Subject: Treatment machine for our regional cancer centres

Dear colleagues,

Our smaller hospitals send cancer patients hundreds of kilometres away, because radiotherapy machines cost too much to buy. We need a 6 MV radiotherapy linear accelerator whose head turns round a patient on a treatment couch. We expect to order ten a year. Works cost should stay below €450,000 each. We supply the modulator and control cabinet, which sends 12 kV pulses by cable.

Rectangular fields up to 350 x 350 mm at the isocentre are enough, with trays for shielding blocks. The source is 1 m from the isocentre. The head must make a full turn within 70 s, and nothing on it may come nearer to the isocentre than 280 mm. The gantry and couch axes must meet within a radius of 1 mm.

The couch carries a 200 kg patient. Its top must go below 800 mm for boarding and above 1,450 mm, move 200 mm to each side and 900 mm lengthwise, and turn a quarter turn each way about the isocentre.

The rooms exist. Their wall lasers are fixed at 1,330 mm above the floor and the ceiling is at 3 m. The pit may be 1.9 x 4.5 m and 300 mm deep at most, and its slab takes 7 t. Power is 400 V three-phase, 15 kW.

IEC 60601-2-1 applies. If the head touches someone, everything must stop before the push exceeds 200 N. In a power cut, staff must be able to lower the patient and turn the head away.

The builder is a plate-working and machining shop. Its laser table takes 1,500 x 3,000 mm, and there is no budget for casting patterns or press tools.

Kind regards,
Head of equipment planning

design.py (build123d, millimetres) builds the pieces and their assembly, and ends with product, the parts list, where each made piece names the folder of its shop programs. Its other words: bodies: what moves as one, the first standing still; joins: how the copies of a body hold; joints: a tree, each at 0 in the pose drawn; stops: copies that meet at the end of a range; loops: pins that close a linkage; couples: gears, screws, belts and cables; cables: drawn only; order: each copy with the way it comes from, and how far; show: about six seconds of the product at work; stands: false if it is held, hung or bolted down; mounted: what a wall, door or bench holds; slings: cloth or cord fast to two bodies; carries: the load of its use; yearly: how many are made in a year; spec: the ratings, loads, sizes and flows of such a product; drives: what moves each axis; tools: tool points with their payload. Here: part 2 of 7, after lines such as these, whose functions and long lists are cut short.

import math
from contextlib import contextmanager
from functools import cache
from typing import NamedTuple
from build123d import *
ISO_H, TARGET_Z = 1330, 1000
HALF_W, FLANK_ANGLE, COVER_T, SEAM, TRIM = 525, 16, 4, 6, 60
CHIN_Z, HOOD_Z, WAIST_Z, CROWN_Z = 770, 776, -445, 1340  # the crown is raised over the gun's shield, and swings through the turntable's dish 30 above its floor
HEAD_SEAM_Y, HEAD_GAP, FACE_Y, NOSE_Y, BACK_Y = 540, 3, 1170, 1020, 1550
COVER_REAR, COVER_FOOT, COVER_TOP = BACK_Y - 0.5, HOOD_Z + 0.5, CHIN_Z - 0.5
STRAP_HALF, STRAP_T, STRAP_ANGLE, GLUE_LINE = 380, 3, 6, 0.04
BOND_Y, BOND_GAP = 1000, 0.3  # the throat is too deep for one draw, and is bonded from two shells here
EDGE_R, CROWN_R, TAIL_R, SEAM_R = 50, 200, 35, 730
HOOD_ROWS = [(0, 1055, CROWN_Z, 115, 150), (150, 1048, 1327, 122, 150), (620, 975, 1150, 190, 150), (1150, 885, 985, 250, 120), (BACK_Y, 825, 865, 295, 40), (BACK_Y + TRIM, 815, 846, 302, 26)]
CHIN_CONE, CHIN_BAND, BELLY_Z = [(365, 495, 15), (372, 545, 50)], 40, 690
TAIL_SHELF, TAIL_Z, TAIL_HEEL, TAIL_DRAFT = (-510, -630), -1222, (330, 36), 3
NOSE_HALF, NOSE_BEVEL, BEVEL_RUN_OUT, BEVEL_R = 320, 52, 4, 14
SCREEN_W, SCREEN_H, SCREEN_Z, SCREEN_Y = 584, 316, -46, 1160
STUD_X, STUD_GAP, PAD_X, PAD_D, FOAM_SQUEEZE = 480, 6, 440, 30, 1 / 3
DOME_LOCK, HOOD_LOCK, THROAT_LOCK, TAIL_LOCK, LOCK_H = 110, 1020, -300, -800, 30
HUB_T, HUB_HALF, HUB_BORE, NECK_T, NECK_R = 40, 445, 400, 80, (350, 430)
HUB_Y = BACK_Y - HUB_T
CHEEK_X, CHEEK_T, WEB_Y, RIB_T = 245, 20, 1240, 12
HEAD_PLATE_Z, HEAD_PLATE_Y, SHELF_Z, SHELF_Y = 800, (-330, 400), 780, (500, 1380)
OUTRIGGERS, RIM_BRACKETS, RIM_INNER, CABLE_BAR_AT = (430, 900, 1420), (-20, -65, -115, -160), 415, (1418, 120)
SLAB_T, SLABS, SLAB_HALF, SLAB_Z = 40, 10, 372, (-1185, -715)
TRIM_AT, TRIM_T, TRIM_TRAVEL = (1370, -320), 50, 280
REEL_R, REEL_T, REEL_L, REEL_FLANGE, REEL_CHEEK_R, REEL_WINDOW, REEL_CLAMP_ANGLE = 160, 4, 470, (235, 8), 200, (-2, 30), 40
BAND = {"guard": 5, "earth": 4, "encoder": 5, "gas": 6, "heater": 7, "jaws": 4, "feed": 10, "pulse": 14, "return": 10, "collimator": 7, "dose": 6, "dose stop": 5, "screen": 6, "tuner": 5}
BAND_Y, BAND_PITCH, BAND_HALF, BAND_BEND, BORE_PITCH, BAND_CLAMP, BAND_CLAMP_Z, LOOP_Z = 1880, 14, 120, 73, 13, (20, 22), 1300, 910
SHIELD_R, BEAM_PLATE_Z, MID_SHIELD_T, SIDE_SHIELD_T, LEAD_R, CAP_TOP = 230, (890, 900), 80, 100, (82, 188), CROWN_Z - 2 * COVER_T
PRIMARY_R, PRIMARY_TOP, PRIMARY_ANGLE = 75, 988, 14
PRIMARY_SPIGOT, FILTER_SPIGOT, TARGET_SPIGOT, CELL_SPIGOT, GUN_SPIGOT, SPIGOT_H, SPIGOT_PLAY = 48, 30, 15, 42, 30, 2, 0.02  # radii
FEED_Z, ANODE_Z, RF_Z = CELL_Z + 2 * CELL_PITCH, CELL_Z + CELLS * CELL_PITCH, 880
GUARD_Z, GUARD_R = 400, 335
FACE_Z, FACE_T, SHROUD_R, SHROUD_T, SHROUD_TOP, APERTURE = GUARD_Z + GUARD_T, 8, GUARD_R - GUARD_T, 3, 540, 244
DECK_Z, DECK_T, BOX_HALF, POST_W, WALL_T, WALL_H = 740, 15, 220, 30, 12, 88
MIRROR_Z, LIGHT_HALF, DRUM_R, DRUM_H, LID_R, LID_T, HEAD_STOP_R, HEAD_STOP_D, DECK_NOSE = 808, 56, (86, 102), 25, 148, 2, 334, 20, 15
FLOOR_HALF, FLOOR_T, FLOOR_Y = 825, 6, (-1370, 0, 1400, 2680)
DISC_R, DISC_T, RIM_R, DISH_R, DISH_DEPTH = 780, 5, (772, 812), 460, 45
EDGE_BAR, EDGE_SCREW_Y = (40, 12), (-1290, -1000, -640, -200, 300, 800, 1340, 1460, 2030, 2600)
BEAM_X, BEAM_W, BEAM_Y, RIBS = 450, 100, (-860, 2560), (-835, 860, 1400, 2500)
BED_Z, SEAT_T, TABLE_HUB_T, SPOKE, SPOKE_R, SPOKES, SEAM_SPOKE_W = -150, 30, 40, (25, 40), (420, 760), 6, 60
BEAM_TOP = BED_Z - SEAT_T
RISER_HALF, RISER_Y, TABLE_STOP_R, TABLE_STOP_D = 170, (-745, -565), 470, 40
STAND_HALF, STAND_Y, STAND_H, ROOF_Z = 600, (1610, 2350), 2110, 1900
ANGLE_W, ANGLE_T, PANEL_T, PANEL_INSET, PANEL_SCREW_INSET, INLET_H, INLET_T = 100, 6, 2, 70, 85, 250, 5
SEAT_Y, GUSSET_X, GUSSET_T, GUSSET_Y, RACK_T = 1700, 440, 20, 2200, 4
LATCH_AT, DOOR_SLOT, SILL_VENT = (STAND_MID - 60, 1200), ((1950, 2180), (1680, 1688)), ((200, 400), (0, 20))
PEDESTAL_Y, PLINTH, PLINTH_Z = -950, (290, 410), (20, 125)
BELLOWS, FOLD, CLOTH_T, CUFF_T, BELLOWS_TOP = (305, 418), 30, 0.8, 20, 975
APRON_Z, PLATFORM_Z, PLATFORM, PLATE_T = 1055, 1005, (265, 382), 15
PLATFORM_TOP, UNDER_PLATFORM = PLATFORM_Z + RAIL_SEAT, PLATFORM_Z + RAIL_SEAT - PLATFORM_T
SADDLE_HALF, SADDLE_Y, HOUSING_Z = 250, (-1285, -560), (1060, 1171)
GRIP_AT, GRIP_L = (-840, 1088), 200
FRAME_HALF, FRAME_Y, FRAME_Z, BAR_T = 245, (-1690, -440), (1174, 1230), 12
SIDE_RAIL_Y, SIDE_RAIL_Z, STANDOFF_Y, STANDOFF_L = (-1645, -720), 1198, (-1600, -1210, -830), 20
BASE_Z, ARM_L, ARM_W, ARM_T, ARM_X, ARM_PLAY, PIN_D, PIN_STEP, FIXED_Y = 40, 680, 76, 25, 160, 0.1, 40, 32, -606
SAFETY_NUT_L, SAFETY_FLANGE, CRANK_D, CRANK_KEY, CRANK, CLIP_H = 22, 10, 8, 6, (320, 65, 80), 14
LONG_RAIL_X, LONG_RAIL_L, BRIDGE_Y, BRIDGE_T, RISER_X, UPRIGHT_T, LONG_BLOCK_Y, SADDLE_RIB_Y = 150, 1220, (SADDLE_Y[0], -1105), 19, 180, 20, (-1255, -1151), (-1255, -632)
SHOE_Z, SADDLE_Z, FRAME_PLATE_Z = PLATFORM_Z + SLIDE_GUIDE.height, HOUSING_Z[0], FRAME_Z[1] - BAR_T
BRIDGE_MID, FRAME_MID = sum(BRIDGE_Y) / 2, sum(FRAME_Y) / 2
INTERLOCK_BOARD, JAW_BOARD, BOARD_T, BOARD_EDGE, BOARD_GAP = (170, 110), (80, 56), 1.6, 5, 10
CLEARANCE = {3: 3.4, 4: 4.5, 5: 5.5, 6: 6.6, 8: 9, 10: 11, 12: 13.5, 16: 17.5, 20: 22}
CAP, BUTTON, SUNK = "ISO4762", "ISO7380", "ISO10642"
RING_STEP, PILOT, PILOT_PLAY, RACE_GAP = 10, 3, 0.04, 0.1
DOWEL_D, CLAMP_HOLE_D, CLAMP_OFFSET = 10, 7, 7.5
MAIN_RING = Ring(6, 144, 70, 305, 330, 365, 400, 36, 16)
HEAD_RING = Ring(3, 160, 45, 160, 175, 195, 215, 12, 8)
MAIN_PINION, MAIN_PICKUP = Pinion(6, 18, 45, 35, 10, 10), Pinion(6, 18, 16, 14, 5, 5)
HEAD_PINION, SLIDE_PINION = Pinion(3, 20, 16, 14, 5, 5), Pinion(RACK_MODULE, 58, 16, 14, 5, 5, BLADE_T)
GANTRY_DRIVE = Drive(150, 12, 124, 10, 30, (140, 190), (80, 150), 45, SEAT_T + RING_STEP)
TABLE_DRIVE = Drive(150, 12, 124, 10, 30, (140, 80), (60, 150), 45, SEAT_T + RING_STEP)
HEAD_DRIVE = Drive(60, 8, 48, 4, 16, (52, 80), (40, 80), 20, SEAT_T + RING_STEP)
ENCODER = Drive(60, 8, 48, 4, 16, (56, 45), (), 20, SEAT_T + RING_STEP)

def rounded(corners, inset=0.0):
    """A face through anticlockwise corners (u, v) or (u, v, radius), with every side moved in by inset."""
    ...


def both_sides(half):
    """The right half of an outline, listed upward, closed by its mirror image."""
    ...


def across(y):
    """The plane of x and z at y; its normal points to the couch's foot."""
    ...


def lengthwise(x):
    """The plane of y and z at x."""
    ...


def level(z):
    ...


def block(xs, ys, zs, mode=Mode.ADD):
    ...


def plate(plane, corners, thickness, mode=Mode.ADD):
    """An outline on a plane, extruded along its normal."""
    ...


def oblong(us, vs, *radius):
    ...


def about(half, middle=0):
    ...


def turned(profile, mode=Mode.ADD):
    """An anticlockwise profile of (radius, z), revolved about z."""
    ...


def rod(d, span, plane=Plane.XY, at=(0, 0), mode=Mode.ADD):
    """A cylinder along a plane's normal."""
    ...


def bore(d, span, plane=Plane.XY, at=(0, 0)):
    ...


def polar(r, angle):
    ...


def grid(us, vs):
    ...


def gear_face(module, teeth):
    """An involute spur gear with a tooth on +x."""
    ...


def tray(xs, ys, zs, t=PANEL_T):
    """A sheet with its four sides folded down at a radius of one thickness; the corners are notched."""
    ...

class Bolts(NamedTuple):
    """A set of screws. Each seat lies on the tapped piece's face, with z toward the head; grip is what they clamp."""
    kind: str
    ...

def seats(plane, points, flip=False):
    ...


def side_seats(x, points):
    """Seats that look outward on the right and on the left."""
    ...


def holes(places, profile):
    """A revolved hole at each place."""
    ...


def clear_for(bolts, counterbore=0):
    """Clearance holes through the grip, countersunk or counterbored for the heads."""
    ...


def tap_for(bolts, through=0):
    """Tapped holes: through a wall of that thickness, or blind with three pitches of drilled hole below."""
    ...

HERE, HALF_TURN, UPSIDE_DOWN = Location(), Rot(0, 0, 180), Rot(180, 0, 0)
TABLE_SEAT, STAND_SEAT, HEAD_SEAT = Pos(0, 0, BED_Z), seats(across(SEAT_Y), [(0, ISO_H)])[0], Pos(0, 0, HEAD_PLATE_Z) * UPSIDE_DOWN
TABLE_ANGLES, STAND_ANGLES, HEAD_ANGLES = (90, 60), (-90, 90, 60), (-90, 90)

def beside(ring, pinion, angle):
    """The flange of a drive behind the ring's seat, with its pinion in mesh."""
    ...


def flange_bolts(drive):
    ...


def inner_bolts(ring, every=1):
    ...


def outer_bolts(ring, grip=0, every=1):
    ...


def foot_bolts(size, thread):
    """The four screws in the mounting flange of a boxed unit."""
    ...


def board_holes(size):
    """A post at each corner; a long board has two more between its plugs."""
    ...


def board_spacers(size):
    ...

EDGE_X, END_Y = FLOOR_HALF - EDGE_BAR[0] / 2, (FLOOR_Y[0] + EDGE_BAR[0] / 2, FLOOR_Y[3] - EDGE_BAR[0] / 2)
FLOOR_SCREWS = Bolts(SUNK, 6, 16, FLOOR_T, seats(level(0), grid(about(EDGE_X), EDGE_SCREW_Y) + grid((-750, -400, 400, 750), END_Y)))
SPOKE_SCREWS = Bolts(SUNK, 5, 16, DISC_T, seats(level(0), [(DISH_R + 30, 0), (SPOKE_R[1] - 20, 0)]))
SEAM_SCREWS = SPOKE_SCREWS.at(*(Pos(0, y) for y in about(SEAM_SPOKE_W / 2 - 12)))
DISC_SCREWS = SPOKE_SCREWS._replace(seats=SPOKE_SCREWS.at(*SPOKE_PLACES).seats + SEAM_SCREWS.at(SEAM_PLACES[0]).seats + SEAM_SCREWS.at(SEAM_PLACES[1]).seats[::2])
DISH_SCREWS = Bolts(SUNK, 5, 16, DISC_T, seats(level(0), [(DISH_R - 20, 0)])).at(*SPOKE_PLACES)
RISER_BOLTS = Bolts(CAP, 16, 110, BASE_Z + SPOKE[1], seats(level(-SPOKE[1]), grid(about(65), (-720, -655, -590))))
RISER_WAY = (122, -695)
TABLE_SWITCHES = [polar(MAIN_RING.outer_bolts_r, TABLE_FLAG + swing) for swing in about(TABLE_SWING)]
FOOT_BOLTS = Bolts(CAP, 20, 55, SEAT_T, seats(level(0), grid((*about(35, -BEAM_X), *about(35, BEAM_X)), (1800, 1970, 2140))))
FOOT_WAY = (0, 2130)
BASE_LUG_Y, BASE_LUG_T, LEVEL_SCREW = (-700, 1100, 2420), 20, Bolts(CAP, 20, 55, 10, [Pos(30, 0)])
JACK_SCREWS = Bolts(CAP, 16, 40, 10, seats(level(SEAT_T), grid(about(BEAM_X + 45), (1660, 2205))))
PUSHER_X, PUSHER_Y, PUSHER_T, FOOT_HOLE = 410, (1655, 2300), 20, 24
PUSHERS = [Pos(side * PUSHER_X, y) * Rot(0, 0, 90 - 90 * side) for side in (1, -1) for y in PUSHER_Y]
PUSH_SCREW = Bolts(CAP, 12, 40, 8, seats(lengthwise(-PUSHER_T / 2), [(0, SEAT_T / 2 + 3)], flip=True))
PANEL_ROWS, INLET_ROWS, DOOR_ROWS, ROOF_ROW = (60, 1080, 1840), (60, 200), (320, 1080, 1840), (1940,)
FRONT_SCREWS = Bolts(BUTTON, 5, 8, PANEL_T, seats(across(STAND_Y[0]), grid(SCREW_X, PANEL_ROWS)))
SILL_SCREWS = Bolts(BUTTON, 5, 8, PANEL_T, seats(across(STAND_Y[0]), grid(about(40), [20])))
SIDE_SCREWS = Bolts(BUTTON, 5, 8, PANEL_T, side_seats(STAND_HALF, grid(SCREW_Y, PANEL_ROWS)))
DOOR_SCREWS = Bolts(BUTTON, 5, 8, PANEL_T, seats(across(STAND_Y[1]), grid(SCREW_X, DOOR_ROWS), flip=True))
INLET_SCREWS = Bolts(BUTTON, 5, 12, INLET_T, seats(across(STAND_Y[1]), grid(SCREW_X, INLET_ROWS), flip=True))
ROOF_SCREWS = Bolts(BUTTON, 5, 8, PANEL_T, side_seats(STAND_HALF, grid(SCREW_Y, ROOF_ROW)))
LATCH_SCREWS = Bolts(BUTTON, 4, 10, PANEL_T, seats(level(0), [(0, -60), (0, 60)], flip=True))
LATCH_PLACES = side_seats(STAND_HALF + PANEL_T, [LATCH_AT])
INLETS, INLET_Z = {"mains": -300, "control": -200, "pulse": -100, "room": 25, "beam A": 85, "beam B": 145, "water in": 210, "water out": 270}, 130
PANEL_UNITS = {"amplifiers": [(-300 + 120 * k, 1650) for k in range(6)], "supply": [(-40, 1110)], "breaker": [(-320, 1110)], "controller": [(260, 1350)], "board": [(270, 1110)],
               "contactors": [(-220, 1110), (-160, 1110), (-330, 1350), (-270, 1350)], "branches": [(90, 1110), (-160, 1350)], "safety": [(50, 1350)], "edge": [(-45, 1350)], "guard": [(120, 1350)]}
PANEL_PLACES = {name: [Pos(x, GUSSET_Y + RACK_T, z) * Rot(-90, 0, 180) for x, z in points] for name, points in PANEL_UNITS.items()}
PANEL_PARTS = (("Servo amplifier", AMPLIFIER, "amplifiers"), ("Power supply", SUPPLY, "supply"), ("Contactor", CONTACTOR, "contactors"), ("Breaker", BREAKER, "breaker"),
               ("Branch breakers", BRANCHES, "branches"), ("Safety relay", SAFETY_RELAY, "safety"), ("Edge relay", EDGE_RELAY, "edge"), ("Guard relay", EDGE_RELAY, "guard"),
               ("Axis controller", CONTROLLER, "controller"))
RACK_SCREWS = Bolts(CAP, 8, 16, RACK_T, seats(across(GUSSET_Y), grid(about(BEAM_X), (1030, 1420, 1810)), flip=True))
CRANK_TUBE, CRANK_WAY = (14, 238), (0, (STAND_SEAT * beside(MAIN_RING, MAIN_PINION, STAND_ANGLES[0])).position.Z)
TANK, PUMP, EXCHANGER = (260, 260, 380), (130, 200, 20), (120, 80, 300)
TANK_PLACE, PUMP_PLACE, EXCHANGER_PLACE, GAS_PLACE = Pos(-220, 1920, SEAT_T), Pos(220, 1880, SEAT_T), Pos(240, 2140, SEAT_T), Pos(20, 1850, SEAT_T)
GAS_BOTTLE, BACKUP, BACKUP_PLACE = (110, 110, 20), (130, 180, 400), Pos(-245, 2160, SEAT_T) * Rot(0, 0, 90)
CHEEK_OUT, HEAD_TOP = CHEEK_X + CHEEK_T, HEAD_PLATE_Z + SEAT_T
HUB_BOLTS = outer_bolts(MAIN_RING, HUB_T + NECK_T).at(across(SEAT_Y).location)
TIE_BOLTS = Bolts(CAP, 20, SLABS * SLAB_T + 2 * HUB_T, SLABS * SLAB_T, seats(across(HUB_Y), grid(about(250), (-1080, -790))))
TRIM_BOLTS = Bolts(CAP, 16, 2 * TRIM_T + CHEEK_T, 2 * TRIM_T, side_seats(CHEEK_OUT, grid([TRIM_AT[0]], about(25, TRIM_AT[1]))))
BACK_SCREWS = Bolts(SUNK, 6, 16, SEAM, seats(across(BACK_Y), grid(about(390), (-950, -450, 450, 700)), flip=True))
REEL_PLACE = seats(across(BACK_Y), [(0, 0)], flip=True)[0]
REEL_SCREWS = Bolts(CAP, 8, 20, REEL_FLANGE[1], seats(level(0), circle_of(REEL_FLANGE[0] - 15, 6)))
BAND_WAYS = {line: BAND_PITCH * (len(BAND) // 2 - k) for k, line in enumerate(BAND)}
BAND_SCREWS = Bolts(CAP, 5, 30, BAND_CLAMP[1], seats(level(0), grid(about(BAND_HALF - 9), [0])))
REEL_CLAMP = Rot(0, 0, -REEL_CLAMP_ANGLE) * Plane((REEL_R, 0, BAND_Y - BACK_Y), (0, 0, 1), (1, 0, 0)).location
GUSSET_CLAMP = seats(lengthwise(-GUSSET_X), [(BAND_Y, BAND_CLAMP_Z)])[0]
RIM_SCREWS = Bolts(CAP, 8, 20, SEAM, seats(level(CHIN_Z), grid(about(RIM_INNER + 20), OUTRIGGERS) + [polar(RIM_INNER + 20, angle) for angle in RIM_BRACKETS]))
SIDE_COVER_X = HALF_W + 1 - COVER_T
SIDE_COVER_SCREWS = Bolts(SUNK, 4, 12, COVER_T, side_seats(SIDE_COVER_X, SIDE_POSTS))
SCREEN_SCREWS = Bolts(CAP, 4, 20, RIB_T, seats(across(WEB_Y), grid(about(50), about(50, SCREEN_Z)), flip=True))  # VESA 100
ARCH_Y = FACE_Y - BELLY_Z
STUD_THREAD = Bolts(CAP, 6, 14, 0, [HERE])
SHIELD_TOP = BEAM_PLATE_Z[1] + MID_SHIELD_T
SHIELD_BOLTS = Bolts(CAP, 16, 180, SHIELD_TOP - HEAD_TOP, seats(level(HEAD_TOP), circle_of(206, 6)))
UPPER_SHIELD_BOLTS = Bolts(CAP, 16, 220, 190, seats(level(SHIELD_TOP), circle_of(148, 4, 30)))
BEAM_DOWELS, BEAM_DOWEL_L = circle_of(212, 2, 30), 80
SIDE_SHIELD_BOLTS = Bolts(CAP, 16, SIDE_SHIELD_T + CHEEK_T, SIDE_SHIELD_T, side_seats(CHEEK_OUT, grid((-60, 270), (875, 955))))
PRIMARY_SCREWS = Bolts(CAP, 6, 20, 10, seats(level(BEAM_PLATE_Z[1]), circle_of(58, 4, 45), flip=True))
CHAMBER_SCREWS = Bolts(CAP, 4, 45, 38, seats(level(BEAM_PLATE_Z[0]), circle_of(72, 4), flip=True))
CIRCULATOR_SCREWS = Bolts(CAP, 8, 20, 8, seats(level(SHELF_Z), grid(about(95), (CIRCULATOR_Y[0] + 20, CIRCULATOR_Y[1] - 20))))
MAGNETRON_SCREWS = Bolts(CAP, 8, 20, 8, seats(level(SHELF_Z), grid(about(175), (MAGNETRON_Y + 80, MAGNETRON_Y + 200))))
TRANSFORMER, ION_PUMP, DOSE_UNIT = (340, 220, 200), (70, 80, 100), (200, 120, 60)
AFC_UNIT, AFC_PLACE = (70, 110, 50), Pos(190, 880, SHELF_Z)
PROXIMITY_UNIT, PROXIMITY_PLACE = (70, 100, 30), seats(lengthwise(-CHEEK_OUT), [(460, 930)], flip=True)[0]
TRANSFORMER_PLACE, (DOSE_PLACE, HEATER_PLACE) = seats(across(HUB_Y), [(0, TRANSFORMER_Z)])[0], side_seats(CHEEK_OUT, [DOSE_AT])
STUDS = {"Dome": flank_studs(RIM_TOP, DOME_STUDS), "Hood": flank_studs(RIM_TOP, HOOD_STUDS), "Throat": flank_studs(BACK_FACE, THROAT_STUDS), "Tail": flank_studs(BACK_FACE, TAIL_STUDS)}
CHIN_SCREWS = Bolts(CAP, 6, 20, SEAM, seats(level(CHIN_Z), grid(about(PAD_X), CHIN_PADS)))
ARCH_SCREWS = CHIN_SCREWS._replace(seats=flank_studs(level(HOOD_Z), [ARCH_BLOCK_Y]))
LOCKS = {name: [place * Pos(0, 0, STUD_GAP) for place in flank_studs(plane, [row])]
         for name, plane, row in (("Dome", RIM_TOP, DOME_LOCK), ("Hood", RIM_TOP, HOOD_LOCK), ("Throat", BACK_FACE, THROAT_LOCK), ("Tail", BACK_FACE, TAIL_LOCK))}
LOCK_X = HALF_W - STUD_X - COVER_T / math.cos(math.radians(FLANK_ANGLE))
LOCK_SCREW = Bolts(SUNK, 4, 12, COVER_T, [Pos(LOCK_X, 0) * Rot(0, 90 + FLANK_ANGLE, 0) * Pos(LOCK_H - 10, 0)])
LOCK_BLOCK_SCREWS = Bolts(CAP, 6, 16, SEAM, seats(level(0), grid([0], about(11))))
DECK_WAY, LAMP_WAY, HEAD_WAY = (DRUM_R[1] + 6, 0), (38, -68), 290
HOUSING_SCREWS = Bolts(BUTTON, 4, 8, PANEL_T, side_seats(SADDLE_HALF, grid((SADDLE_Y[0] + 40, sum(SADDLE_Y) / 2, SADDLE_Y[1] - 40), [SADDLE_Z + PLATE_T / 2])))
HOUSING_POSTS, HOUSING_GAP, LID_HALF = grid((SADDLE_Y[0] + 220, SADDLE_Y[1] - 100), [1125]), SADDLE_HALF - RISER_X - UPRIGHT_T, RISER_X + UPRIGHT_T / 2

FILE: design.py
HOUSING_SPACERS, POST_SCREWS = Bolts(CAP, 4, 8, 0, side_seats(RISER_X + UPRIGHT_T, HOUSING_POSTS)), HOUSING_SCREWS._replace(seats=side_seats(SADDLE_HALF, HOUSING_POSTS))
HOUSING_END_SCREWS, LID_SCREWS = (HOUSING_SCREWS._replace(seats=seats(across(y), grid(about(LID_HALF), [1115]), flip)) for y, flip in zip(SADDLE_Y, (False, True)))
SAFETY_EDGE = (25, 30)
SAFETY_EDGE_PLACE = seats(across(SADDLE_Y[1] + PANEL_T), [(0, HOUSING_Z[1] - SAFETY_EDGE[0] / 2)], flip=True)[0]
SAFETY_EDGE_SCREWS = Bolts(BUTTON, 4, 8, PANEL_T, seats(level(0), grid((-160, -55, 55, 160), [0]), flip=True))
GRIP_PLACE = seats(lengthwise(SADDLE_HALF + PANEL_T), [GRIP_AT])[0]
GRIP_SCREWS = Bolts(BUTTON, 4, 8, PANEL_T, seats(level(0), grid(about(GRIP_L / 2), [0]), flip=True))
BAR_SCREW_Z = FRAME_PLATE_Z + BAR_T / 2
SIDE_BAR_SCREWS = Bolts(BUTTON, 5, 25, BAR_T, side_seats(FRAME_HALF, [(FRAME_MID + 290 * k, BAR_SCREW_Z) for k in range(-2, 3)]))
STRIP, KEY_LEAD = (16, 10), (FRAME_Y[0] + 27, 1190)
STRIP_SCREWS = Bolts(BUTTON, 4, 20, BAR_T, seats(lengthwise(FRAME_HALF), [(FRAME_MID + 200 * (k - 2.5), FRAME_Z[0] + STRIP[1] / 2) for k in range(6)]))
KEY_PLACES = side_seats(FRAME_HALF + BAR_T, [(-600, 1205)])
END_BAR_SCREWS = Bolts(BUTTON, 5, 25, BAR_T, seats(across(FRAME_Y[0] + BAR_T), grid(about(200), [BAR_SCREW_Z])))
FRAME_TURN = Pos(0, 2 * FRAME_MID) * HALF_TURN
CORNER_SCREWS = Bolts(BUTTON, 5, 25, BAR_T, side_seats(FRAME_HALF, grid([FRAME_Y[0] + BAR_T / 2], about(14, sum(FRAME_Z) / 2))))
SIDE_RAIL_SCREWS = Bolts(SUNK, 6, 40, STANDOFF_L + 10, side_seats(FRAME_HALF + BAR_T, grid(STANDOFF_Y, [SIDE_RAIL_Z])))
TOP_SCREWS = Bolts(CAP, 8, 35, BAR_T, seats(level(FRAME_Z[1]), grid(about(190), (-1640, -1530, -1420, -465)), flip=True))
KEYPAD_PLACE, KEYPAD_SCREWS = seats(across(FRAME_Y[0]), [(0, SIDE_RAIL_Z - 4)])[0], Bolts(CAP, 3, 16, BAR_T, seats(level(0), [(-45, 0), (45, 0)], flip=True))
CONTROL_PLACES = seats(across(PEDESTAL_Y + BELLOWS[1] + PANEL_T), grid(about(265), [APRON_Z - 47]), flip=True)
CONTROL_SCREWS = Bolts(BUTTON, 4, 10, PANEL_T, seats(level(0), [(-22, 0), (22, 0)], flip=True))
CONTROL_DEPTH, CONTROL_STOP_Y = 45, -15

# Each link that carries mains or pulses has its own earth wire, so no bearing carries a fault; panels are bonded by their screws' masked seats
EARTH_SCREW = Bolts(CAP, 6, 20, 10, [HERE])
EARTHS = {"base": Pos(-400, 2240, SEAT_T), "gantry": seats(across(HUB_Y), [(-62, 260)])[0], "turntable": Pos(RISER_WAY[0], -790, BASE_Z),
          "lift": Pos(129, -750, UNDER_PLATFORM) * UPSIDE_DOWN, "lateral": Pos(60, -790, SADDLE_Z + PLATE_T)}


# ================================================================ the gantry's skin
def flank(depth):
    """Half the gantry's width, so far from a cover's rim."""
    return HALF_W - depth * math.tan(math.radians(FLANK_ANGLE))


def right_half(face):
    return face.split(Plane.YZ, Keep.TOP)


def hood_section(y, shoulder, top, crown, radius, inset):
    half = [(flank(-TRIM), HOOD_Z - TRIM), (flank(shoulder - HOOD_Z), shoulder, radius), (crown, top, CROWN_R)]
    return across(y) * rounded(both_sides(half), inset)


@cache
def hood_body(inset):
    """The top of head and arm: a two-cone dome that runs out in a falling ridge."""
    sections = [hood_section(*row, inset) for row in HOOD_ROWS]
    with BuildPart() as body:
        loft(sections)
        revolve(right_half(sections[0]), -Axis.Z, 180)
    return body.part


@cache
def chin_body(inset):
    """The cone round the collimator, and the underside of the arm behind it."""
    rim = (flank(-TRIM), CHIN_Z + TRIM)
    cone = [*CHIN_CONE, (flank(CHIN_BAND), CHIN_Z - CHIN_BAND, EDGE_R), rim]
    section = across(0) * rounded(both_sides(cone), inset)
    (r0, z0, _), (r1, z1, _) = cone[-3:-1]
    belly = [(r0 + (r1 - r0) * (BELLY_Z - z0) / (z1 - z0), BELLY_Z, EDGE_R), *cone[-2:]]
    with BuildPart() as body:
        revolve(right_half(section), Axis.Z)
        extrude(across(0) * rounded(both_sides(belly), inset), HEAD_SEAM_Y + TRIM, dir=(0, 1, 0))
    return body.part


def behind_seam(gap, low, front):
    """The corners (y, z) of a line so far behind the throat's seam, from its upper end down."""
    return [(front, HOOD_Z + gap), (BACK_Y + gap, HOOD_Z + gap, SEAM_R + gap), (BACK_Y + gap, low)]


@cache
def throat_body(inset):
    """The arch from the arm's underside down to the flat face that holds the screen; its flanks taper from the seam."""
    low, front, deep = WAIST_Z - TRIM, HEAD_SEAM_Y - 2 * TRIM, BACK_Y - FACE_Y + TRIM
    face, belly, knee = FACE_Y + inset, BELLY_Z + inset, Axis((0, BACK_Y - SEAM_R, HOOD_Z - SEAM_R), (1, 0, 0))
    section = level(knee.position.Z) * rounded(both_sides([(flank(depth), BACK_Y - depth) for depth in (deep, -2 * TRIM)]), inset)
    side = [*behind_seam(TRIM + 2 * inset, low, front)[::-1], (front, belly), (face, belly, belly), (face, low)]
    with BuildPart() as body:
        revolve(section, knee, 90)
        extrude(section, ISO_H, dir=(0, 0, -1))
        extrude(section.rotate(knee, 90), ISO_H, dir=(0, -1, 0))
        plate(lengthwise(-2 * HALF_W), side, 4 * HALF_W, Mode.INTERSECT)
        fillet([e for e in body.edges() if TRIM < abs(e.center().X) < HALF_W and e.center().Y > front + 1 and e.center().Z > low + 1], EDGE_R - inset)
    return body.part


def tail_floor(y):
    return TAIL_Z - (y - NOSE_Y) * math.tan(math.radians(TAIL_DRAFT))


def heel(x, y):
    """The height of the bevel at the tail's lower corners."""
    return tail_floor(y) + (x - TAIL_HEEL[0]) * math.tan(math.radians(TAIL_HEEL[1]))


@cache
def tail_body(inset):
    """The counterweight's end: a nose below the waist, with tapered flanks and bevelled heels."""
    front, rear, top, wide = NOSE_Y - TRIM, BACK_Y + TRIM, WAIST_Z + TRIM, HALF_W + TRIM
    side = [(rear, top), (FACE_Y, top), (FACE_Y, TAIL_SHELF[0], 60), (NOSE_Y, TAIL_SHELF[1], 80), (NOSE_Y, -ISO_H), (rear, -ISO_H)]
    plan = both_sides([(flank(BACK_Y - front), front), (flank(-2 * TRIM), rear + TRIM)])
    end = both_sides([(TAIL_HEEL[0], tail_floor(front), 250), (wide, heel(wide, front)), (wide, 0)])
    way = Vector(0, rear + TRIM - front, tail_floor(rear + TRIM) - tail_floor(front))
    with BuildPart() as body:
        extrude(lengthwise(-wide) * rounded(side, inset), 2 * wide, dir=(1, 0, 0))
        extrude(rounded(plan, inset), ISO_H, dir=(0, 0, -1), mode=Mode.INTERSECT)
        extrude(across(front) * rounded(end, inset), way.length, dir=way.normalized(), mode=Mode.INTERSECT)
        flanks = {e for f in body.faces() if abs(f.normal_at().X) > 0.9 for e in f.edges()}
        chin = {e for e in body.faces().sort_by(Axis.Y)[0].edges() if e.center().Z < TAIL_Z + TRIM}
        fillet([e for e in flanks | chin if e.center().Y < BACK_Y and e.center().Z < top - TRIM / 2], TAIL_R - inset)
        for side in (1, -1):  # a facet down each edge of the nose runs out above the heel
            normal = Vector(*polar(1, side * NOSE_BEVEL - 90), math.tan(math.radians(BEVEL_RUN_OUT))).normalized()
            split(bisect_by=Plane((side * NOSE_HALF, NOSE_Y, TAIL_SHELF[1]), z_dir=normal).offset(-inset), keep=Keep.BOTTOM)
            fillet(max(body.faces().filter_by(GeomType.PLANE), key=lambda f: f.normal_at().dot(normal)).edges(), BEVEL_R - inset)
    return body.part


def shell(body, ys, zs, inset=0, thickness=COVER_T):
    """The wall of a cover, or a lining inside it, trimmed to its seams."""
    add(body(inset))
    add(body(inset + thickness), mode=Mode.SUBTRACT)
    block(about(HALF_W + 1), ys, zs, Mode.INTERSECT)


# ================================================================ base frame and turntable
def box_section(middle, size, wall, ys):
    """A hollow section along y; middle is its (x, z)."""
    outline = oblong(about(size[0] / 2, middle[0]), about(size[1] / 2, middle[1]), 2 * wall)
    extrude(across(ys[0]) * rounded(outline), ys[1] - ys[0], dir=(0, 1, 0))
    extrude(across(ys[0]) * rounded(outline, wall), ys[1] - ys[0], dir=(0, 1, 0), mode=Mode.SUBTRACT)


def drive_seat(drive, place, wall):
    """The hole for a drive's shaft and the threads for its flange."""
    bore(drive.collar_d + 5, (0, wall), Plane(place))
    tap_for(flange_bolts(drive).at(place), wall if wall < 6 * drive.thread else 0)


def ring_seat(seat, ring, pinion, drive, angles, every=1, switches=()):
    """What a plate needs to carry a slewing ring with its motor, encoder and limit switches; a recess, faced after welding, centres the inner ring."""
    bore(2 * ring.race_r, (-PILOT, 0), Plane(seat))
    tap_for(inner_bolts(ring, every).at(seat), SEAT_T - PILOT)
    for unit, angle in zip((drive, ENCODER, ENCODER), angles):
        drive_seat(unit, seat * beside(ring, pinion, angle), SEAT_T)
    for point in switches:
        bore(12, (-SEAT_T, 0), Plane(seat), point)


def spigot_radii(ring):
    return ring.race_r + RACE_GAP - PILOT_PLAY, ring.module * (ring.teeth / 2 + 2)


def ring_spigot(seat, ring):
    """The faced seat of the outer ring, round a spigot that enters its bore."""
    revolve(seat * (Plane.XZ * rounded(oblong(spigot_radii(ring), (ring.height, ring.height + PILOT)))), Axis(seat), mode=Mode.SUBTRACT)


@cache
def make_base_beam():
    with BuildPart() as piece:
        box_section((0, BEAM_TOP - BEAM_W / 2), (BEAM_W, BEAM_W), 6, BEAM_Y)
    return piece.part


@cache
def make_stand_sleeper():
    with BuildPart() as piece:
        box_section((0, (BEAM_TOP - SEAT_T) / 2), (BEAM_W - 20, -SEAT_T - BEAM_TOP), 10, STAND_Y)
    return piece.part


@cache
def make_stand_pad():
    with BuildPart() as piece:
        plate(level(-SEAT_T), oblong(about(70, BEAM_X), STAND_Y, 10), SEAT_T)
        tap_for(FOOT_BOLTS, SEAT_T)
    return piece.part


@cache
def make_base_lug():  # its plain hole takes an M20 floor anchor
    with BuildPart() as piece:
        block((0, 100), about(30), (-BASE_LUG_T, 0))
        tap_for(LEVEL_SCREW, BASE_LUG_T)
        bore(CLEARANCE[20], (-BASE_LUG_T, 0), at=(70, 0))
    return piece.part


@cache
def make_pusher_block():
    with BuildPart() as piece:
        block(about(PUSHER_T / 2), about(15), (0, SEAT_T + 5))
        tap_for(PUSH_SCREW, PUSHER_T)
    return piece.part


@cache
def make_base_rib():
    with BuildPart() as piece:
        notch = FLOOR_HALF - EDGE_BAR[0]
        plate(across(RIB_T / 2), both_sides([(BEAM_X + BEAM_W / 2, BEAM_TOP), (EDGE_X + 10, -35), (EDGE_X + 10, -EDGE_BAR[1]), (notch, -EDGE_BAR[1]), (notch, 0)]), RIB_T)
        plate(across(RIB_T / 2), oblong(about(300), (-140, -50), 40), RIB_T, Mode.SUBTRACT)
    return piece.part


@cache
def make_edge_bar():
    with BuildPart() as piece:
        block(about(EDGE_BAR[0] / 2, EDGE_X), (FLOOR_Y[0], FLOOR_Y[3]), (-EDGE_BAR[1], 0))
        tap_for(FLOOR_SCREWS, EDGE_BAR[1])
    return piece.part


@cache
def make_cross_bar():
    with BuildPart() as piece:
        block(about(FLOOR_HALF - EDGE_BAR[0]), about(EDGE_BAR[0] / 2, END_Y[0]), (-EDGE_BAR[1], 0))
        tap_for(FLOOR_SCREWS, EDGE_BAR[1])
    return piece.part


@cache
def make_bed_plate():
    with BuildPart() as piece:
        plate(level(BEAM_TOP), both_sides([(BEAM_X + 50, -400, 20), (BEAM_X + 50, 400, 20), (150, 590, 20)]), SEAT_T)
        bore(2 * MAIN_RING.bore_r - 30, (BEAM_TOP, BED_Z))
        ring_seat(TABLE_SEAT, MAIN_RING, MAIN_PINION, TABLE_DRIVE, TABLE_ANGLES, 2, TABLE_SWITCHES)
        for unit, angle in zip((TABLE_DRIVE, ENCODER), TABLE_ANGLES):  # the pit is shallow, so motor and encoder slide out sideways
            plate(Plane(TABLE_SEAT * beside(MAIN_RING, MAIN_PINION, angle)), oblong((0, BEAM_X), about(unit.collar_d / 2 + 2.5)), SEAT_T, Mode.SUBTRACT)
    return piece.part

@cache
def make_table_stop():
    with BuildPart() as piece:
        rod(TABLE_STOP_D, (0, 50))
    return piece.part


@cache
def make_table_hub():
    with BuildPart() as piece:
        zs = (-SPOKE[1] - TABLE_HUB_T, -SPOKE[1])
        rod(1040, zs)
        plate(level(zs[0]), both_sides([(RISER_HALF + 10, RISER_Y[0], 20), (RISER_HALF + 110, -400)]), TABLE_HUB_T)
        bore(2 * NECK_R[0], zs)
        ring_spigot(TABLE_SEAT, MAIN_RING)
        clear_for(outer_bolts(MAIN_RING, TABLE_HUB_T, 2).at(TABLE_SEAT))
        tap_for(RISER_BOLTS, TABLE_HUB_T)
    return piece.part


@cache
def make_table_spoke():
    with BuildPart() as piece:
        block(SPOKE_R, about(SPOKE[0] / 2), (-SPOKE[1], 0))
        tap_for(SPOKE_SCREWS)
        tap_for(DISH_SCREWS)
    return piece.part


def seam_spoke(end):
    block((SPOKE_R[0], end), about(SEAM_SPOKE_W / 2), (-SPOKE[1], 0))
    tap_for(SEAM_SCREWS)


@cache
def make_seam_spoke():  # both halves of the disc end on it
    with BuildPart() as piece:
        seam_spoke(SPOKE_R[1])
    return piece.part


@cache
def make_short_seam_spoke():
    with BuildPart() as piece:
        seam_spoke(-RISER_Y[1] - 15)
    return piece.part


@cache
def make_pedestal_riser():
    with BuildPart() as piece:
        plate(level(-SPOKE[1]), oblong(about(RISER_HALF), RISER_Y, 20), SPOKE[1] + PLINTH_Z[0])
        plate(level(-SPOKE[1]), oblong(about(27, RISER_WAY[0]), (RISER_WAY[1] - 20, 0), 10), SPOKE[1] + PLINTH_Z[0], Mode.SUBTRACT)
        clear_for(RISER_BOLTS)
    return piece.part


@cache
def make_disc_half_right():  # the disc is wider than the laser's table and comes in halves
    with BuildPart() as piece:
        disc_half(1)
    return piece.part


@cache
def make_disc_half_left():
    with BuildPart() as piece:
        disc_half(-1)
    return piece.part


def disc_half(side):
    rod(2 * DISC_R, (0, DISC_T))
    bore(2 * DISH_R + 4, (0, DISC_T))
    block(sorted((0, side * DISC_R * 2)), about(2 * DISC_R), (0, DISC_T), Mode.INTERSECT)
    plate(level(0), oblong(about(RISER_HALF + 2), (RISER_Y[0] - 2, RISER_Y[1] + 2), 22), DISC_T, Mode.SUBTRACT)
    plate(level(0), oblong(about(55), about(12, 640), 6), DISC_T, Mode.SUBTRACT)
    clear_for(DISC_SCREWS)


def dish_profile():
    """The dish's upper face, from its middle outward."""
    return [(0, DISC_T - DISH_DEPTH), (230, DISC_T - DISH_DEPTH, 600), (DISH_R - 55, DISC_T, 40), (DISH_R, DISC_T)]


@cache
def make_centre_dish():
    with BuildPart() as piece:
        above = [*dish_profile()[1:-1], (DISH_R + TRIM, DISC_T), (DISH_R + TRIM, TRIM)]
        for inset, mode in ((-DISC_T, Mode.ADD), (0, Mode.SUBTRACT)):
            revolve(right_half(Plane.XZ * rounded(both_sides(above), inset)), Axis.Z, mode=mode)
        rod(2 * DISH_R, (-TRIM, TRIM / 2), mode=Mode.INTERSECT)
        clear_for(DISH_SCREWS)
    return piece.part


@cache
def make_rim_seal_strip():
    with BuildPart() as piece:
        revolve(Plane.XZ * rounded(oblong(RIM_R, (FLOOR_T, FLOOR_T + 1.5))), Axis.Z, 90)
    return piece.part


def floor_plate(k):
    plate(level(0), oblong(about(FLOOR_HALF), FLOOR_Y[k : k + 2], 2), FLOOR_T)
    clear_for(FLOOR_SCREWS)


@cache
def make_floor_plate_front():
    with BuildPart() as piece:
        floor_plate(0)
        bore(2 * DISC_R + 6, (0, FLOOR_T))
    return piece.part


@cache
def make_floor_plate_middle():
    with BuildPart() as piece:
        floor_plate(1)
        bore(2 * DISC_R + 6, (0, FLOOR_T))
    return piece.part


@cache
def make_floor_plate_rear():
    with BuildPart() as piece:
        floor_plate(2)
        plate(level(0), oblong(about(STAND_HALF + 2), (STAND_Y[0] - 2, STAND_Y[1] + 2), 3), FLOOR_T, Mode.SUBTRACT)
    return piece.part


# ================================================================ stand
@cache
def make_stand_foot():
    with BuildPart() as piece:
        block(about(STAND_HALF), STAND_Y, (0, SEAT_T))
        bore(180, (0, SEAT_T), at=FOOT_WAY)
        holes(FOOT_BOLTS.seats, oblong((0, FOOT_HOLE / 2), (0, SEAT_T)))
        tap_for(JACK_SCREWS, SEAT_T)
        for place in PUSHERS:
            plate(Plane(place), oblong((-110, PUSH_SCREW.length - PUSH_SCREW.grip - PUSHER_T / 2), about(25), 8), SEAT_T, Mode.SUBTRACT)
        tap_for(SILL_SCREWS)
        tap_for(EARTH_SCREW.at(EARTHS["base"]))
        for size, place in ((TANK, TANK_PLACE), (PUMP, PUMP_PLACE), (EXCHANGER, EXCHANGER_PLACE), (GAS_BOTTLE, GAS_PLACE), (BACKUP, BACKUP_PLACE)):
            tap_for(foot_bolts(size, 8).at(place), SEAT_T)
    return piece.part


@cache
def make_stand_wall():
    with BuildPart() as piece:
        plate(across(SEAT_Y + SEAT_T), both_sides([(490, SEAT_T), (490, ROOF_Z - 10, 40)]), SEAT_T)
        plate(across(SEAT_Y + SEAT_T), oblong(about(280), (200, 640), 80), SEAT_T, Mode.SUBTRACT)
        bore(2 * MAIN_RING.bore_r - 30, (-SEAT_T, 0), Plane(STAND_SEAT))
        ring_seat(STAND_SEAT, MAIN_RING, MAIN_PINION, GANTRY_DRIVE, STAND_ANGLES)
    return piece.part


@cache
def make_stand_gusset():
    with BuildPart() as piece:
        plate(lengthwise(GUSSET_X), oblong((SEAT_Y + SEAT_T, GUSSET_Y), (SEAT_T, ROOF_Z - 50)), GUSSET_T)
        for zs in ((500, 950), (BAND_CLAMP_Z + 50, 1700)):
            plate(lengthwise(GUSSET_X), oblong((SEAT_Y + 160, GUSSET_Y - 110), zs, 60), GUSSET_T, Mode.SUBTRACT)
        tap_for(RACK_SCREWS)
        tap_for(BAND_SCREWS.at(Pos(2 * BEAM_X, 0) * GUSSET_CLAMP), GUSSET_T)
    return piece.part


@cache
def make_corner_post():
    with BuildPart() as piece:
        plate(level(SEAT_T), [(0, 0), (ANGLE_W, 0), (ANGLE_W, ANGLE_T), (ANGLE_T, ANGLE_T), (ANGLE_T, ANGLE_W), (0, ANGLE_W)], STAND_H - SEAT_T - 10)
        points = grid([PANEL_SCREW_INSET], sorted({*PANEL_ROWS, *INLET_ROWS, *DOOR_ROWS, *ROOF_ROW}))
        tap_for(FRONT_SCREWS._replace(seats=seats(across(0), points) + seats(lengthwise(0), points, flip=True)), ANGLE_T)
    return piece.part


@cache
def make_front_panel():
    with BuildPart() as piece:
        plate(across(STAND_Y[0]), oblong((1, STAND_HALF - PANEL_INSET), (FLOOR_T + 4, ROOF_Z - 3), 2), PANEL_T)
        bore(2 * NECK_R[1] + 16, (0, PANEL_T), across(STAND_Y[0]), (0, ISO_H))
        plate(across(STAND_Y[0]), oblong(*SILL_VENT, 3), PANEL_T, Mode.SUBTRACT)
        clear_for(FRONT_SCREWS)
        clear_for(SILL_SCREWS)
    return piece.part


@cache
def make_side_door():
    with BuildPart() as piece:
        plate(lengthwise(STAND_HALF), oblong((STAND_Y[0] + PANEL_INSET, STAND_Y[1] - PANEL_INSET), (FLOOR_T + 4, ROOF_Z - 3), 2), PANEL_T)
        plate(lengthwise(STAND_HALF), oblong(*DOOR_SLOT, 3), PANEL_T, Mode.SUBTRACT)
        clear_for(SIDE_SCREWS)
        clear_for(LATCH_SCREWS.at(LATCH_PLACES[0]))
    return piece.part


@cache
def make_rear_door():
    with BuildPart() as piece:
        plane = across(STAND_Y[1] + PANEL_T)
        plate(plane, oblong(about(STAND_HALF - PANEL_INSET), (INLET_H + 3, ROOF_Z - 3), 2), PANEL_T)
        vents = [plane * rounded(oblong(about(100, x), about(4, z + 20 * k), 3)) for x in (-260, 0, 260) for z in (400, 1720) for k in range(5)]
        extrude(vents, PANEL_T, dir=plane.z_dir, mode=Mode.SUBTRACT)
        bore(44, (0, PANEL_T), plane, PANEL_UNITS["breaker"][0])
        bore(CRANK_D + 2, (0, PANEL_T), plane, CRANK_WAY)
        clear_for(DOOR_SCREWS)
    return piece.part


@cache
def make_crank_tube():  # it leads the hand crank past the cables to the gantry's motor
    with BuildPart() as piece:
        plane, span = across(STAND_Y[1]), (0, CRANK_TUBE[1])
        rod(CRANK_TUBE[0], span, plane, CRANK_WAY)
        bore(CRANK_D + 2, span, plane, CRANK_WAY)
    return piece.part


@cache
def make_inlet_panel():
    with BuildPart() as piece:
        plane = across(STAND_Y[1] + INLET_T)
        plate(plane, oblong(about(STAND_HALF - PANEL_INSET), (FLOOR_T + 4, INLET_H), 2), INLET_T)
        for x in INLETS.values():
            bore(20, (0, INLET_T), plane, (x, INLET_Z))
        clear_for(INLET_SCREWS)
    return piece.part


@cache
def make_roof():
    with BuildPart() as piece:
        tray(about(STAND_HALF + PANEL_T), (STAND_Y[0] - PANEL_T, STAND_Y[1] + PANEL_T), (ROOF_Z, STAND_H))
        clear_for(ROOF_SCREWS)
    return piece.part


@cache
def make_electrics_panel():
    with BuildPart() as piece:
        plane = across(GUSSET_Y + RACK_T)
        plate(plane, oblong(about(BEAM_X + 20), (1000, 1840), 5), RACK_T)
        for zs in ((1200, 1260), (1450, 1510)):
            plate(plane, oblong(about(360), zs, 25), RACK_T, Mode.SUBTRACT)
        clear_for(RACK_SCREWS)
        for _, size, key in PANEL_PARTS:
            tap_for(foot_bolts(size, 4).at(*PANEL_PLACES[key]), RACK_T)
        tap_for(board_spacers(INTERLOCK_BOARD).at(*PANEL_PLACES["board"]), RACK_T)
    return piece.part


def bare_board(size):
    block(about(size[0] / 2), about(size[1] / 2), (0, BOARD_T))
    with Locations(*board_holes(size)):
        Hole(1.6)


@cache
def make_interlock_board():
    with BuildPart() as piece:
        bare_board(INTERLOCK_BOARD)
    return piece.part


@cache
def make_jaw_board():
    with BuildPart() as piece:
        bare_board(JAW_BOARD)
    return piece.part


def keyway_top(pinion):
    """The floor of the hub's DIN 6885 keyway, from the axis."""
    return pinion.bore / 2 + {10: 3.3, 5: 2.3}[pinion.key]


def pinion_body(pinion):
    extrude(gear_face(pinion.module, pinion.teeth), pinion.rim or pinion.width, dir=(0, 0, 1))
    if pinion.rim:
        rod(2 * pinion.bore, (pinion.rim, pinion.width))
    r, top = pinion.bore / 2, pinion.width
    turned([(0, 0), (r + 0.5, 0), (r, 0.5), (r, top - 0.5), (r + 0.5, top), (0, top)], Mode.SUBTRACT)
    block((0, keyway_top(pinion)), about(pinion.key / 2), (0, top), Mode.SUBTRACT)


@cache
def make_main_pinion():  # its teeth are induction-hardened, and its bore is ground afterwards
    with BuildPart() as piece:
        pinion_body(MAIN_PINION)
    return piece.part


@cache
def make_pickup_pinion():
    with BuildPart() as piece:
        pinion_body(MAIN_PICKUP)
    return piece.part


@cache
def make_head_pinion():
    with BuildPart() as piece:
        pinion_body(HEAD_PINION)
    return piece.part


@cache
def make_slide_pinion():
    with BuildPart() as piece:
        pinion_body(SLIDE_PINION)
    return piece.part


# ================================================================ gantry frame and counterweight
@cache
def make_gantry_hub():
    with BuildPart() as piece:
        plate(across(BACK_Y), both_sides([(300, SLAB_Z[0], 30), (HUB_HALF, SLAB_Z[0] + 110, 30), (HUB_HALF, CHIN_Z - 10, 30)]), HUB_T)
        bore(HUB_BORE, (0, HUB_T), across(BACK_Y))
        clear_for(HUB_BOLTS)
        tap_for(TIE_BOLTS, HUB_T)
        tap_for(BACK_SCREWS)
        tap_for(REEL_SCREWS.at(REEL_PLACE))
        tap_for(EARTH_SCREW.at(EARTHS["gantry"]))
        tap_for(foot_bolts(TRANSFORMER, 10).at(TRANSFORMER_PLACE), HUB_T)
    return piece.part


@cache
def make_gantry_neck():
    with BuildPart() as piece:
        rod(2 * NECK_R[1], (-NECK_T, 0), across(BACK_Y))
        bore(2 * NECK_R[0], (-NECK_T, 0), across(BACK_Y))
        ring_spigot(across(SEAT_Y).location, MAIN_RING)
        clear_for(HUB_BOLTS)
    return piece.part


@cache
def make_gantry_cheek():
    with BuildPart() as piece:
        foot, nose = SLAB_Z[1] + 30, HEAD_PLATE_Y[0] + 130
        outline = [(HUB_Y, foot), (HUB_Y, 840), (1150, 945), (560, 1060, 300), (0, 1060, 150), (nose, 900, 40), (nose, HEAD_TOP), (HEAD_PLATE_Y[1], HEAD_TOP),
                   (HEAD_PLATE_Y[1], 720), (720, 720, 400), (1080, 470, 400), (WEB_Y - 15, 160, 300), (WEB_Y - 15, foot, 40)]
        plate(lengthwise(CHEEK_X), outline, CHEEK_T)
        bore(200, (0, CHEEK_T), lengthwise(CHEEK_X), (1230, 570))
        bore(80, (0, CHEEK_T), lengthwise(CHEEK_X), (560, RF_Z))
        tap_for(TRIM_BOLTS, CHEEK_T)
        tap_for(SIDE_SHIELD_BOLTS, CHEEK_T)
        tap_for(foot_bolts(DOSE_UNIT, 6).at(DOSE_PLACE), CHEEK_T)
        tap_for(foot_bolts(PROXIMITY_UNIT, 6).at(Pos(CHEEK_X + CHEEK_OUT, 0) * PROXIMITY_PLACE), CHEEK_T)
    return piece.part


def dowel_holes():
    """Two dowels carry the collimator's axis up to the beam plate."""
    for point in BEAM_DOWELS:
        bore(DOWEL_D, (HEAD_PLATE_Z, BEAM_PLATE_Z[1]), at=point)


@cache
def make_head_stop():
    with BuildPart() as piece:
        rod(HEAD_STOP_D, (0, HEAD_PLATE_Z - DECK_Z))
    return piece.part


@cache
def make_head_plate():
    with BuildPart() as piece:
        plate(level(HEAD_PLATE_Z), both_sides([(300, HEAD_PLATE_Y[0], 120), (300, HEAD_PLATE_Y[1], 10)]), SEAT_T)
        bore(HEAD_WAY, (HEAD_PLATE_Z, HEAD_TOP))
        ring_seat(HEAD_SEAT, HEAD_RING, HEAD_PINION, HEAD_DRIVE, HEAD_ANGLES)
        tap_for(SHIELD_BOLTS, SEAT_T)
        dowel_holes()
    return piece.part


@cache
def make_microwave_shelf():
    with BuildPart() as piece:
        block(about(CHEEK_X), SHELF_Y, (SHELF_Z - RIB_T, SHELF_Z))
        plate(level(SHELF_Z - RIB_T), oblong(about(215), (1170, 1280), 30), RIB_T, Mode.SUBTRACT)
        tap_for(CIRCULATOR_SCREWS, RIB_T)
        tap_for(MAGNETRON_SCREWS, RIB_T)
        tap_for(foot_bolts(AFC_UNIT, 4).at(AFC_PLACE), RIB_T)
    return piece.part


@cache
def make_screen_web():
    with BuildPart() as piece:
        block(about(CHEEK_X), (WEB_Y, WEB_Y + RIB_T), about(170, SCREEN_Z))
        bore(50, (-RIB_T, 0), across(WEB_Y), (120, SCREEN_Z))
        clear_for(SCREEN_SCREWS)
    return piece.part


@cache
def make_outrigger():
    with BuildPart() as piece:
        block((CHEEK_OUT, RIM_INNER + 35), about(15), (CHIN_Z - 15, CHIN_Z))
        tap_for(RIM_SCREWS.at(Pos(0, -OUTRIGGERS[0])), 15)
    return piece.part


@cache
def make_rim_bracket():
    with BuildPart() as piece:
        root, tip, step_r = 270, RIM_INNER + 35, RIM_INNER - 8
        outline = [(root, CHIN_Z + 10), (380, CHIN_Z - 25), (tip, CHIN_Z - 25), (tip, CHIN_Z), (step_r, CHIN_Z, 4), (step_r - 50, HEAD_PLATE_Z), (root, HEAD_PLATE_Z)]
        plate(across(CHEEK_T / 2), outline, CHEEK_T)
        tap_for(RIM_SCREWS.at(Rot(0, 0, -RIM_BRACKETS[0])))
    return piece.part


@cache
def make_cable_bar():  # the lines from the reel are tied to it
    with BuildPart() as piece:
        rod(20, about(CHEEK_X), Plane.YZ)
    return piece.part


@cache
def make_cable_reel():  # it turns with the gantry behind the bearing, and winds up the band, which comes out through its window
    with BuildPart() as piece:
        turned(oblong((REEL_R - REEL_T, REEL_R), (REEL_FLANGE[1], REEL_L)))
        window = Rot(0, 0, -REEL_WINDOW[1]) * (Plane.XZ * rounded(oblong(about(2 * REEL_T, REEL_R), reel_window())))
        revolve(window, Axis.Z, REEL_WINDOW[1] - REEL_WINDOW[0], mode=Mode.SUBTRACT)
        tap_for(BAND_SCREWS.at(REEL_CLAMP), REEL_T + 1)
    return piece.part


def reel_window():
    return about(BAND_HALF - 15, BAND_Y - BACK_Y)


@cache
def make_reel_flange():
    with BuildPart() as piece:
        turned(oblong((REEL_R - 2 * REEL_T, REEL_FLANGE[0]), (0, REEL_FLANGE[1])))
        clear_for(REEL_SCREWS)
    return piece.part


@cache
def make_reel_cheek():
    with BuildPart() as piece:
        turned(oblong((REEL_R + 0.1, REEL_CHEEK_R), about(REEL_T / 2)))
    return piece.part


@cache
def make_band_clamp():  # each notch is 0.4 shallower than its line, and grips it
    with BuildPart() as piece:
        plate(level(0), oblong(about(BAND_HALF), about(BAND_CLAMP[0] / 2), 4), BAND_CLAMP[1])
        with BuildSketch(Plane.XZ):
            for line, d in BAND.items():
                with Locations((BAND_WAYS[line], -0.4)):
                    SlotCenterToCenter(d, d, rotation=90)
        extrude(amount=BAND_CLAMP[0], both=True, mode=Mode.SUBTRACT)
        clear_for(BAND_SCREWS)
    return piece.part


@cache
def make_cover_post():
    with BuildPart() as piece:
        rod(30, (CHEEK_OUT - SIDE_COVER_X, 0))
        tap_for(SIDE_COVER_SCREWS._replace(seats=[HERE]))
    return piece.part


@cache
def make_counterweight_slab():
    with BuildPart() as piece:
        plate(across(HUB_Y), both_sides([(SLAB_HALF, SLAB_Z[0], 80), (SLAB_HALF, SLAB_Z[1], 20)]), SLAB_T)
        clear_for(TIE_BOLTS)
    return piece.part


@cache
def make_trim_weight():  # sliding all four trims 140 N m either way
    with BuildPart() as piece:
        plate(level(0), oblong(about(90), about(TRIM_TRAVEL / 2 + 60), 15), TRIM_T)
        with BuildSketch():
            SlotCenterToCenter(50 + TRIM_TRAVEL, CLEARANCE[16], rotation=90)
        extrude(amount=TRIM_T, mode=Mode.SUBTRACT)
    return piece.part


def lock_holes(cover):
    r, head = CLEARANCE[LOCK_SCREW.thread] / 2, 1.12 * LOCK_SCREW.thread
    holes(LOCK_SCREW.at(*LOCKS[cover]).seats, [(0, -1), (r, -1), (r, COVER_T - head + r), (head + 1, COVER_T + 1), (0, COVER_T + 1)])


@cache
def make_dome():
    with BuildPart() as piece:
        shell(hood_body, (-ISO_H, HEAD_SEAM_Y), (COVER_FOOT, CROWN_Z + TRIM))
        lock_holes("Dome")
    return piece.part


@cache
def make_hood():
    with BuildPart() as piece:
        shell(hood_body, (HEAD_SEAM_Y + HEAD_GAP, COVER_REAR), (COVER_FOOT, ISO_H))
        lock_holes("Hood")
    return piece.part


@cache
def make_chin():
    with BuildPart() as piece:
        shell(chin_body, (-ISO_H, HEAD_SEAM_Y), (0, COVER_TOP))
        bore(2 * GUARD_R + 10, (GUARD_Z, SHROUD_TOP))
    return piece.part


def screen_window():
    return oblong(about(SCREEN_W / 2 + 2), about(SCREEN_H / 2 + 2, SCREEN_Z), 7)


@cache
def make_throat_arch():
    with BuildPart() as piece:
        shell(throat_body, (HEAD_SEAM_Y + HEAD_GAP, BOND_Y), (WAIST_Z, COVER_TOP))
    return piece.part


@cache
def make_throat():
    with BuildPart() as piece:
        shell(throat_body, (BOND_Y + BOND_GAP, COVER_REAR), (WAIST_Z, COVER_TOP))
        plate(across(WEB_Y), screen_window(), 2 * TRIM, Mode.SUBTRACT)
        lock_holes("Throat")
    return piece.part


@cache
def make_throat_strap():  # it backs the throat's bonded joint
    with BuildPart() as piece:
        r = BELLY_Z + COVER_T + GLUE_LINE
        revolve(Plane.YZ * rounded(oblong((r, r + STRAP_T), about(STRAP_HALF))), -Axis.Z, STRAP_ANGLE)
    return piece.part


@cache
def make_tail():
    with BuildPart() as piece:
        shell(tail_body, (0, COVER_REAR), (-ISO_H, WAIST_Z - SEAM))
        lock_holes("Tail")
    return piece.part


def side_cover(side):
    plane, far = lengthwise(side * (SIDE_COVER_X + COVER_T / 2) - COVER_T / 2), 2 * BACK_Y
    plate(plane, [*behind_seam(21, 0, 0), (far, 0), (far, far), (0, far)], COVER_T)
    block(about(2 * HALF_W), (0, BACK_Y), (230, CHIN_Z), Mode.INTERSECT)
    clear_for(SIDE_COVER_SCREWS)


@cache
def make_side_cover_right():
    with BuildPart() as piece:
        side_cover(1)
    return piece.part


@cache
def make_side_cover_left():
    with BuildPart() as piece:
        side_cover(-1)
    return piece.part


def grommet_holes(*covers):
    holes([stud for cover in covers for stud in STUDS[cover]], oblong((0, 7), (STUD_GAP, STUD_GAP + SEAM)))
    clear_for(LOCK_BLOCK_SCREWS.at(*(lock for cover in covers for lock in LOCKS[cover])))

@cache
def make_cover_rim():  # its edge is the dark seam round the head
    with BuildPart() as piece:
        for half, mode in ((HALF_W, Mode.ADD), (RIM_INNER, Mode.SUBTRACT)):
            with BuildSketch(level(CHIN_Z)):
                Circle(half)
                Rectangle(2 * half, BACK_Y, align=(Align.CENTER, Align.MIN))
            extrude(amount=SEAM, mode=mode)
        for screws in (RIM_SCREWS, CHIN_SCREWS, ARCH_SCREWS):
            clear_for(screws)
        grommet_holes("Dome", "Hood")
    return piece.part


@cache
def make_back_cover():
    with BuildPart() as piece:
        _, shoulder, top, crown, radius = HOOD_ROWS[-2]
        outline = [(TAIL_HEEL[0], tail_floor(BACK_Y), 250), (HALF_W, heel(HALF_W, BACK_Y), TAIL_R), (HALF_W, HOOD_Z), (flank(shoulder - HOOD_Z), shoulder, radius), (crown, top, CROWN_R)]
        plate(across(BACK_Y + SEAM), both_sides(outline), SEAM)
        bore(2 * NECK_R[1] + 10, (-SEAM, 0), across(BACK_Y))
        clear_for(BACK_SCREWS)
        grommet_holes("Throat", "Tail")
    return piece.part


@cache
def make_waist_gasket():  # drawn free; the seam squeezes it by a third
    with BuildPart() as piece:
        free = SEAM / (1 - FOAM_SQUEEZE)
        outline = both_sides([(flank(BACK_Y - FACE_Y), FACE_Y, TAIL_R), (flank(-TRIM), BACK_Y + TRIM)])
        for inset, mode in ((0, Mode.ADD), (10, Mode.SUBTRACT)):
            extrude(level(WAIST_Z - (SEAM + free) / 2) * rounded(outline, inset), free, mode=mode)
        block(about(2 * HALF_W), (0, BACK_Y), (-ISO_H, 0), Mode.INTERSECT)
    return piece.part


@cache
def make_head_gasket():  # drawn free; it closes the step between chin and arch
    with BuildPart() as piece:
        seam, free = HEAD_SEAM_Y + HEAD_GAP, HEAD_GAP / (1 - FOAM_SQUEEZE)
        belly = math.sqrt(BELLY_Z**2 - (seam - ARCH_Y) ** 2)
        outline = both_sides([(flank(HOOD_Z - belly), belly, EDGE_R), (flank(-TRIM), HOOD_Z + TRIM)])
        for inset, mode in ((0, Mode.ADD), (20, Mode.SUBTRACT)):
            extrude(across(seam + (free - HEAD_GAP) / 2) * rounded(outline, inset), free, dir=(0, -1, 0), mode=mode)
        block(about(2 * HALF_W), (0, BACK_Y), (0, COVER_TOP), Mode.INTERSECT)
    return piece.part


@cache
def make_cover_block():
    with BuildPart() as piece:
        wall = COVER_T / math.cos(math.radians(FLANK_ANGLE)) + STUD_X
        plate(across(20), [(-12, -30), (flank(STUD_GAP + 30) - wall, -30), (flank(STUD_GAP) - wall, 0), (-12, 0)], 40)
        tap_for(STUD_THREAD)
    return piece.part


@cache
def make_lock_block():
    with BuildPart() as piece:
        plate(across(20), [(-12, -LOCK_H), (LOCK_X + flank(LOCK_H) - HALF_W, -LOCK_H), (LOCK_X, 0), (-12, 0)], 40)
        tap_for(LOCK_BLOCK_SCREWS)
        tap_for(LOCK_SCREW)
    return piece.part


@cache
def make_chin_pad():
    with BuildPart() as piece:
        rod(PAD_D, (BELLY_Z + COVER_T - CHIN_Z, 0))
        tap_for(STUD_THREAD)
    return piece.part


# ================================================================ beam line
# Toward the patient, 93 mm or more of tungsten alloy lies outside the primary cone; to the sides, 106 mm of lead. The steel shields carry these and back them up.
@cache
def make_lower_shield():
    with BuildPart() as piece:
        zs = (HEAD_TOP, BEAM_PLATE_Z[0])
        rod(2 * SHIELD_R, zs)
        bore(HEAD_WAY, zs)
        block(about(70), (0, SHIELD_R), zs, Mode.SUBTRACT)
        dowel_holes()
        clear_for(SHIELD_BOLTS)
    return piece.part


@cache
def make_beam_plate():
    with BuildPart() as piece:
        rod(2 * SHIELD_R, BEAM_PLATE_Z)
        bore(2 * PRIMARY_SPIGOT, BEAM_PLATE_Z)
        dowel_holes()
        clear_for(SHIELD_BOLTS)
        clear_for(PRIMARY_SCREWS)
        tap_for(CHAMBER_SCREWS, PRIMARY_SCREWS.grip)
    return piece.part


@cache
def make_middle_shield():
    with BuildPart() as piece:
        rod(2 * SHIELD_R, (BEAM_PLATE_Z[1], SHIELD_TOP))
        bore(2 * PRIMARY_R + 4, (BEAM_PLATE_Z[1], SHIELD_TOP))
        clear_for(SHIELD_BOLTS)
        tap_for(UPPER_SHIELD_BOLTS)
    return piece.part
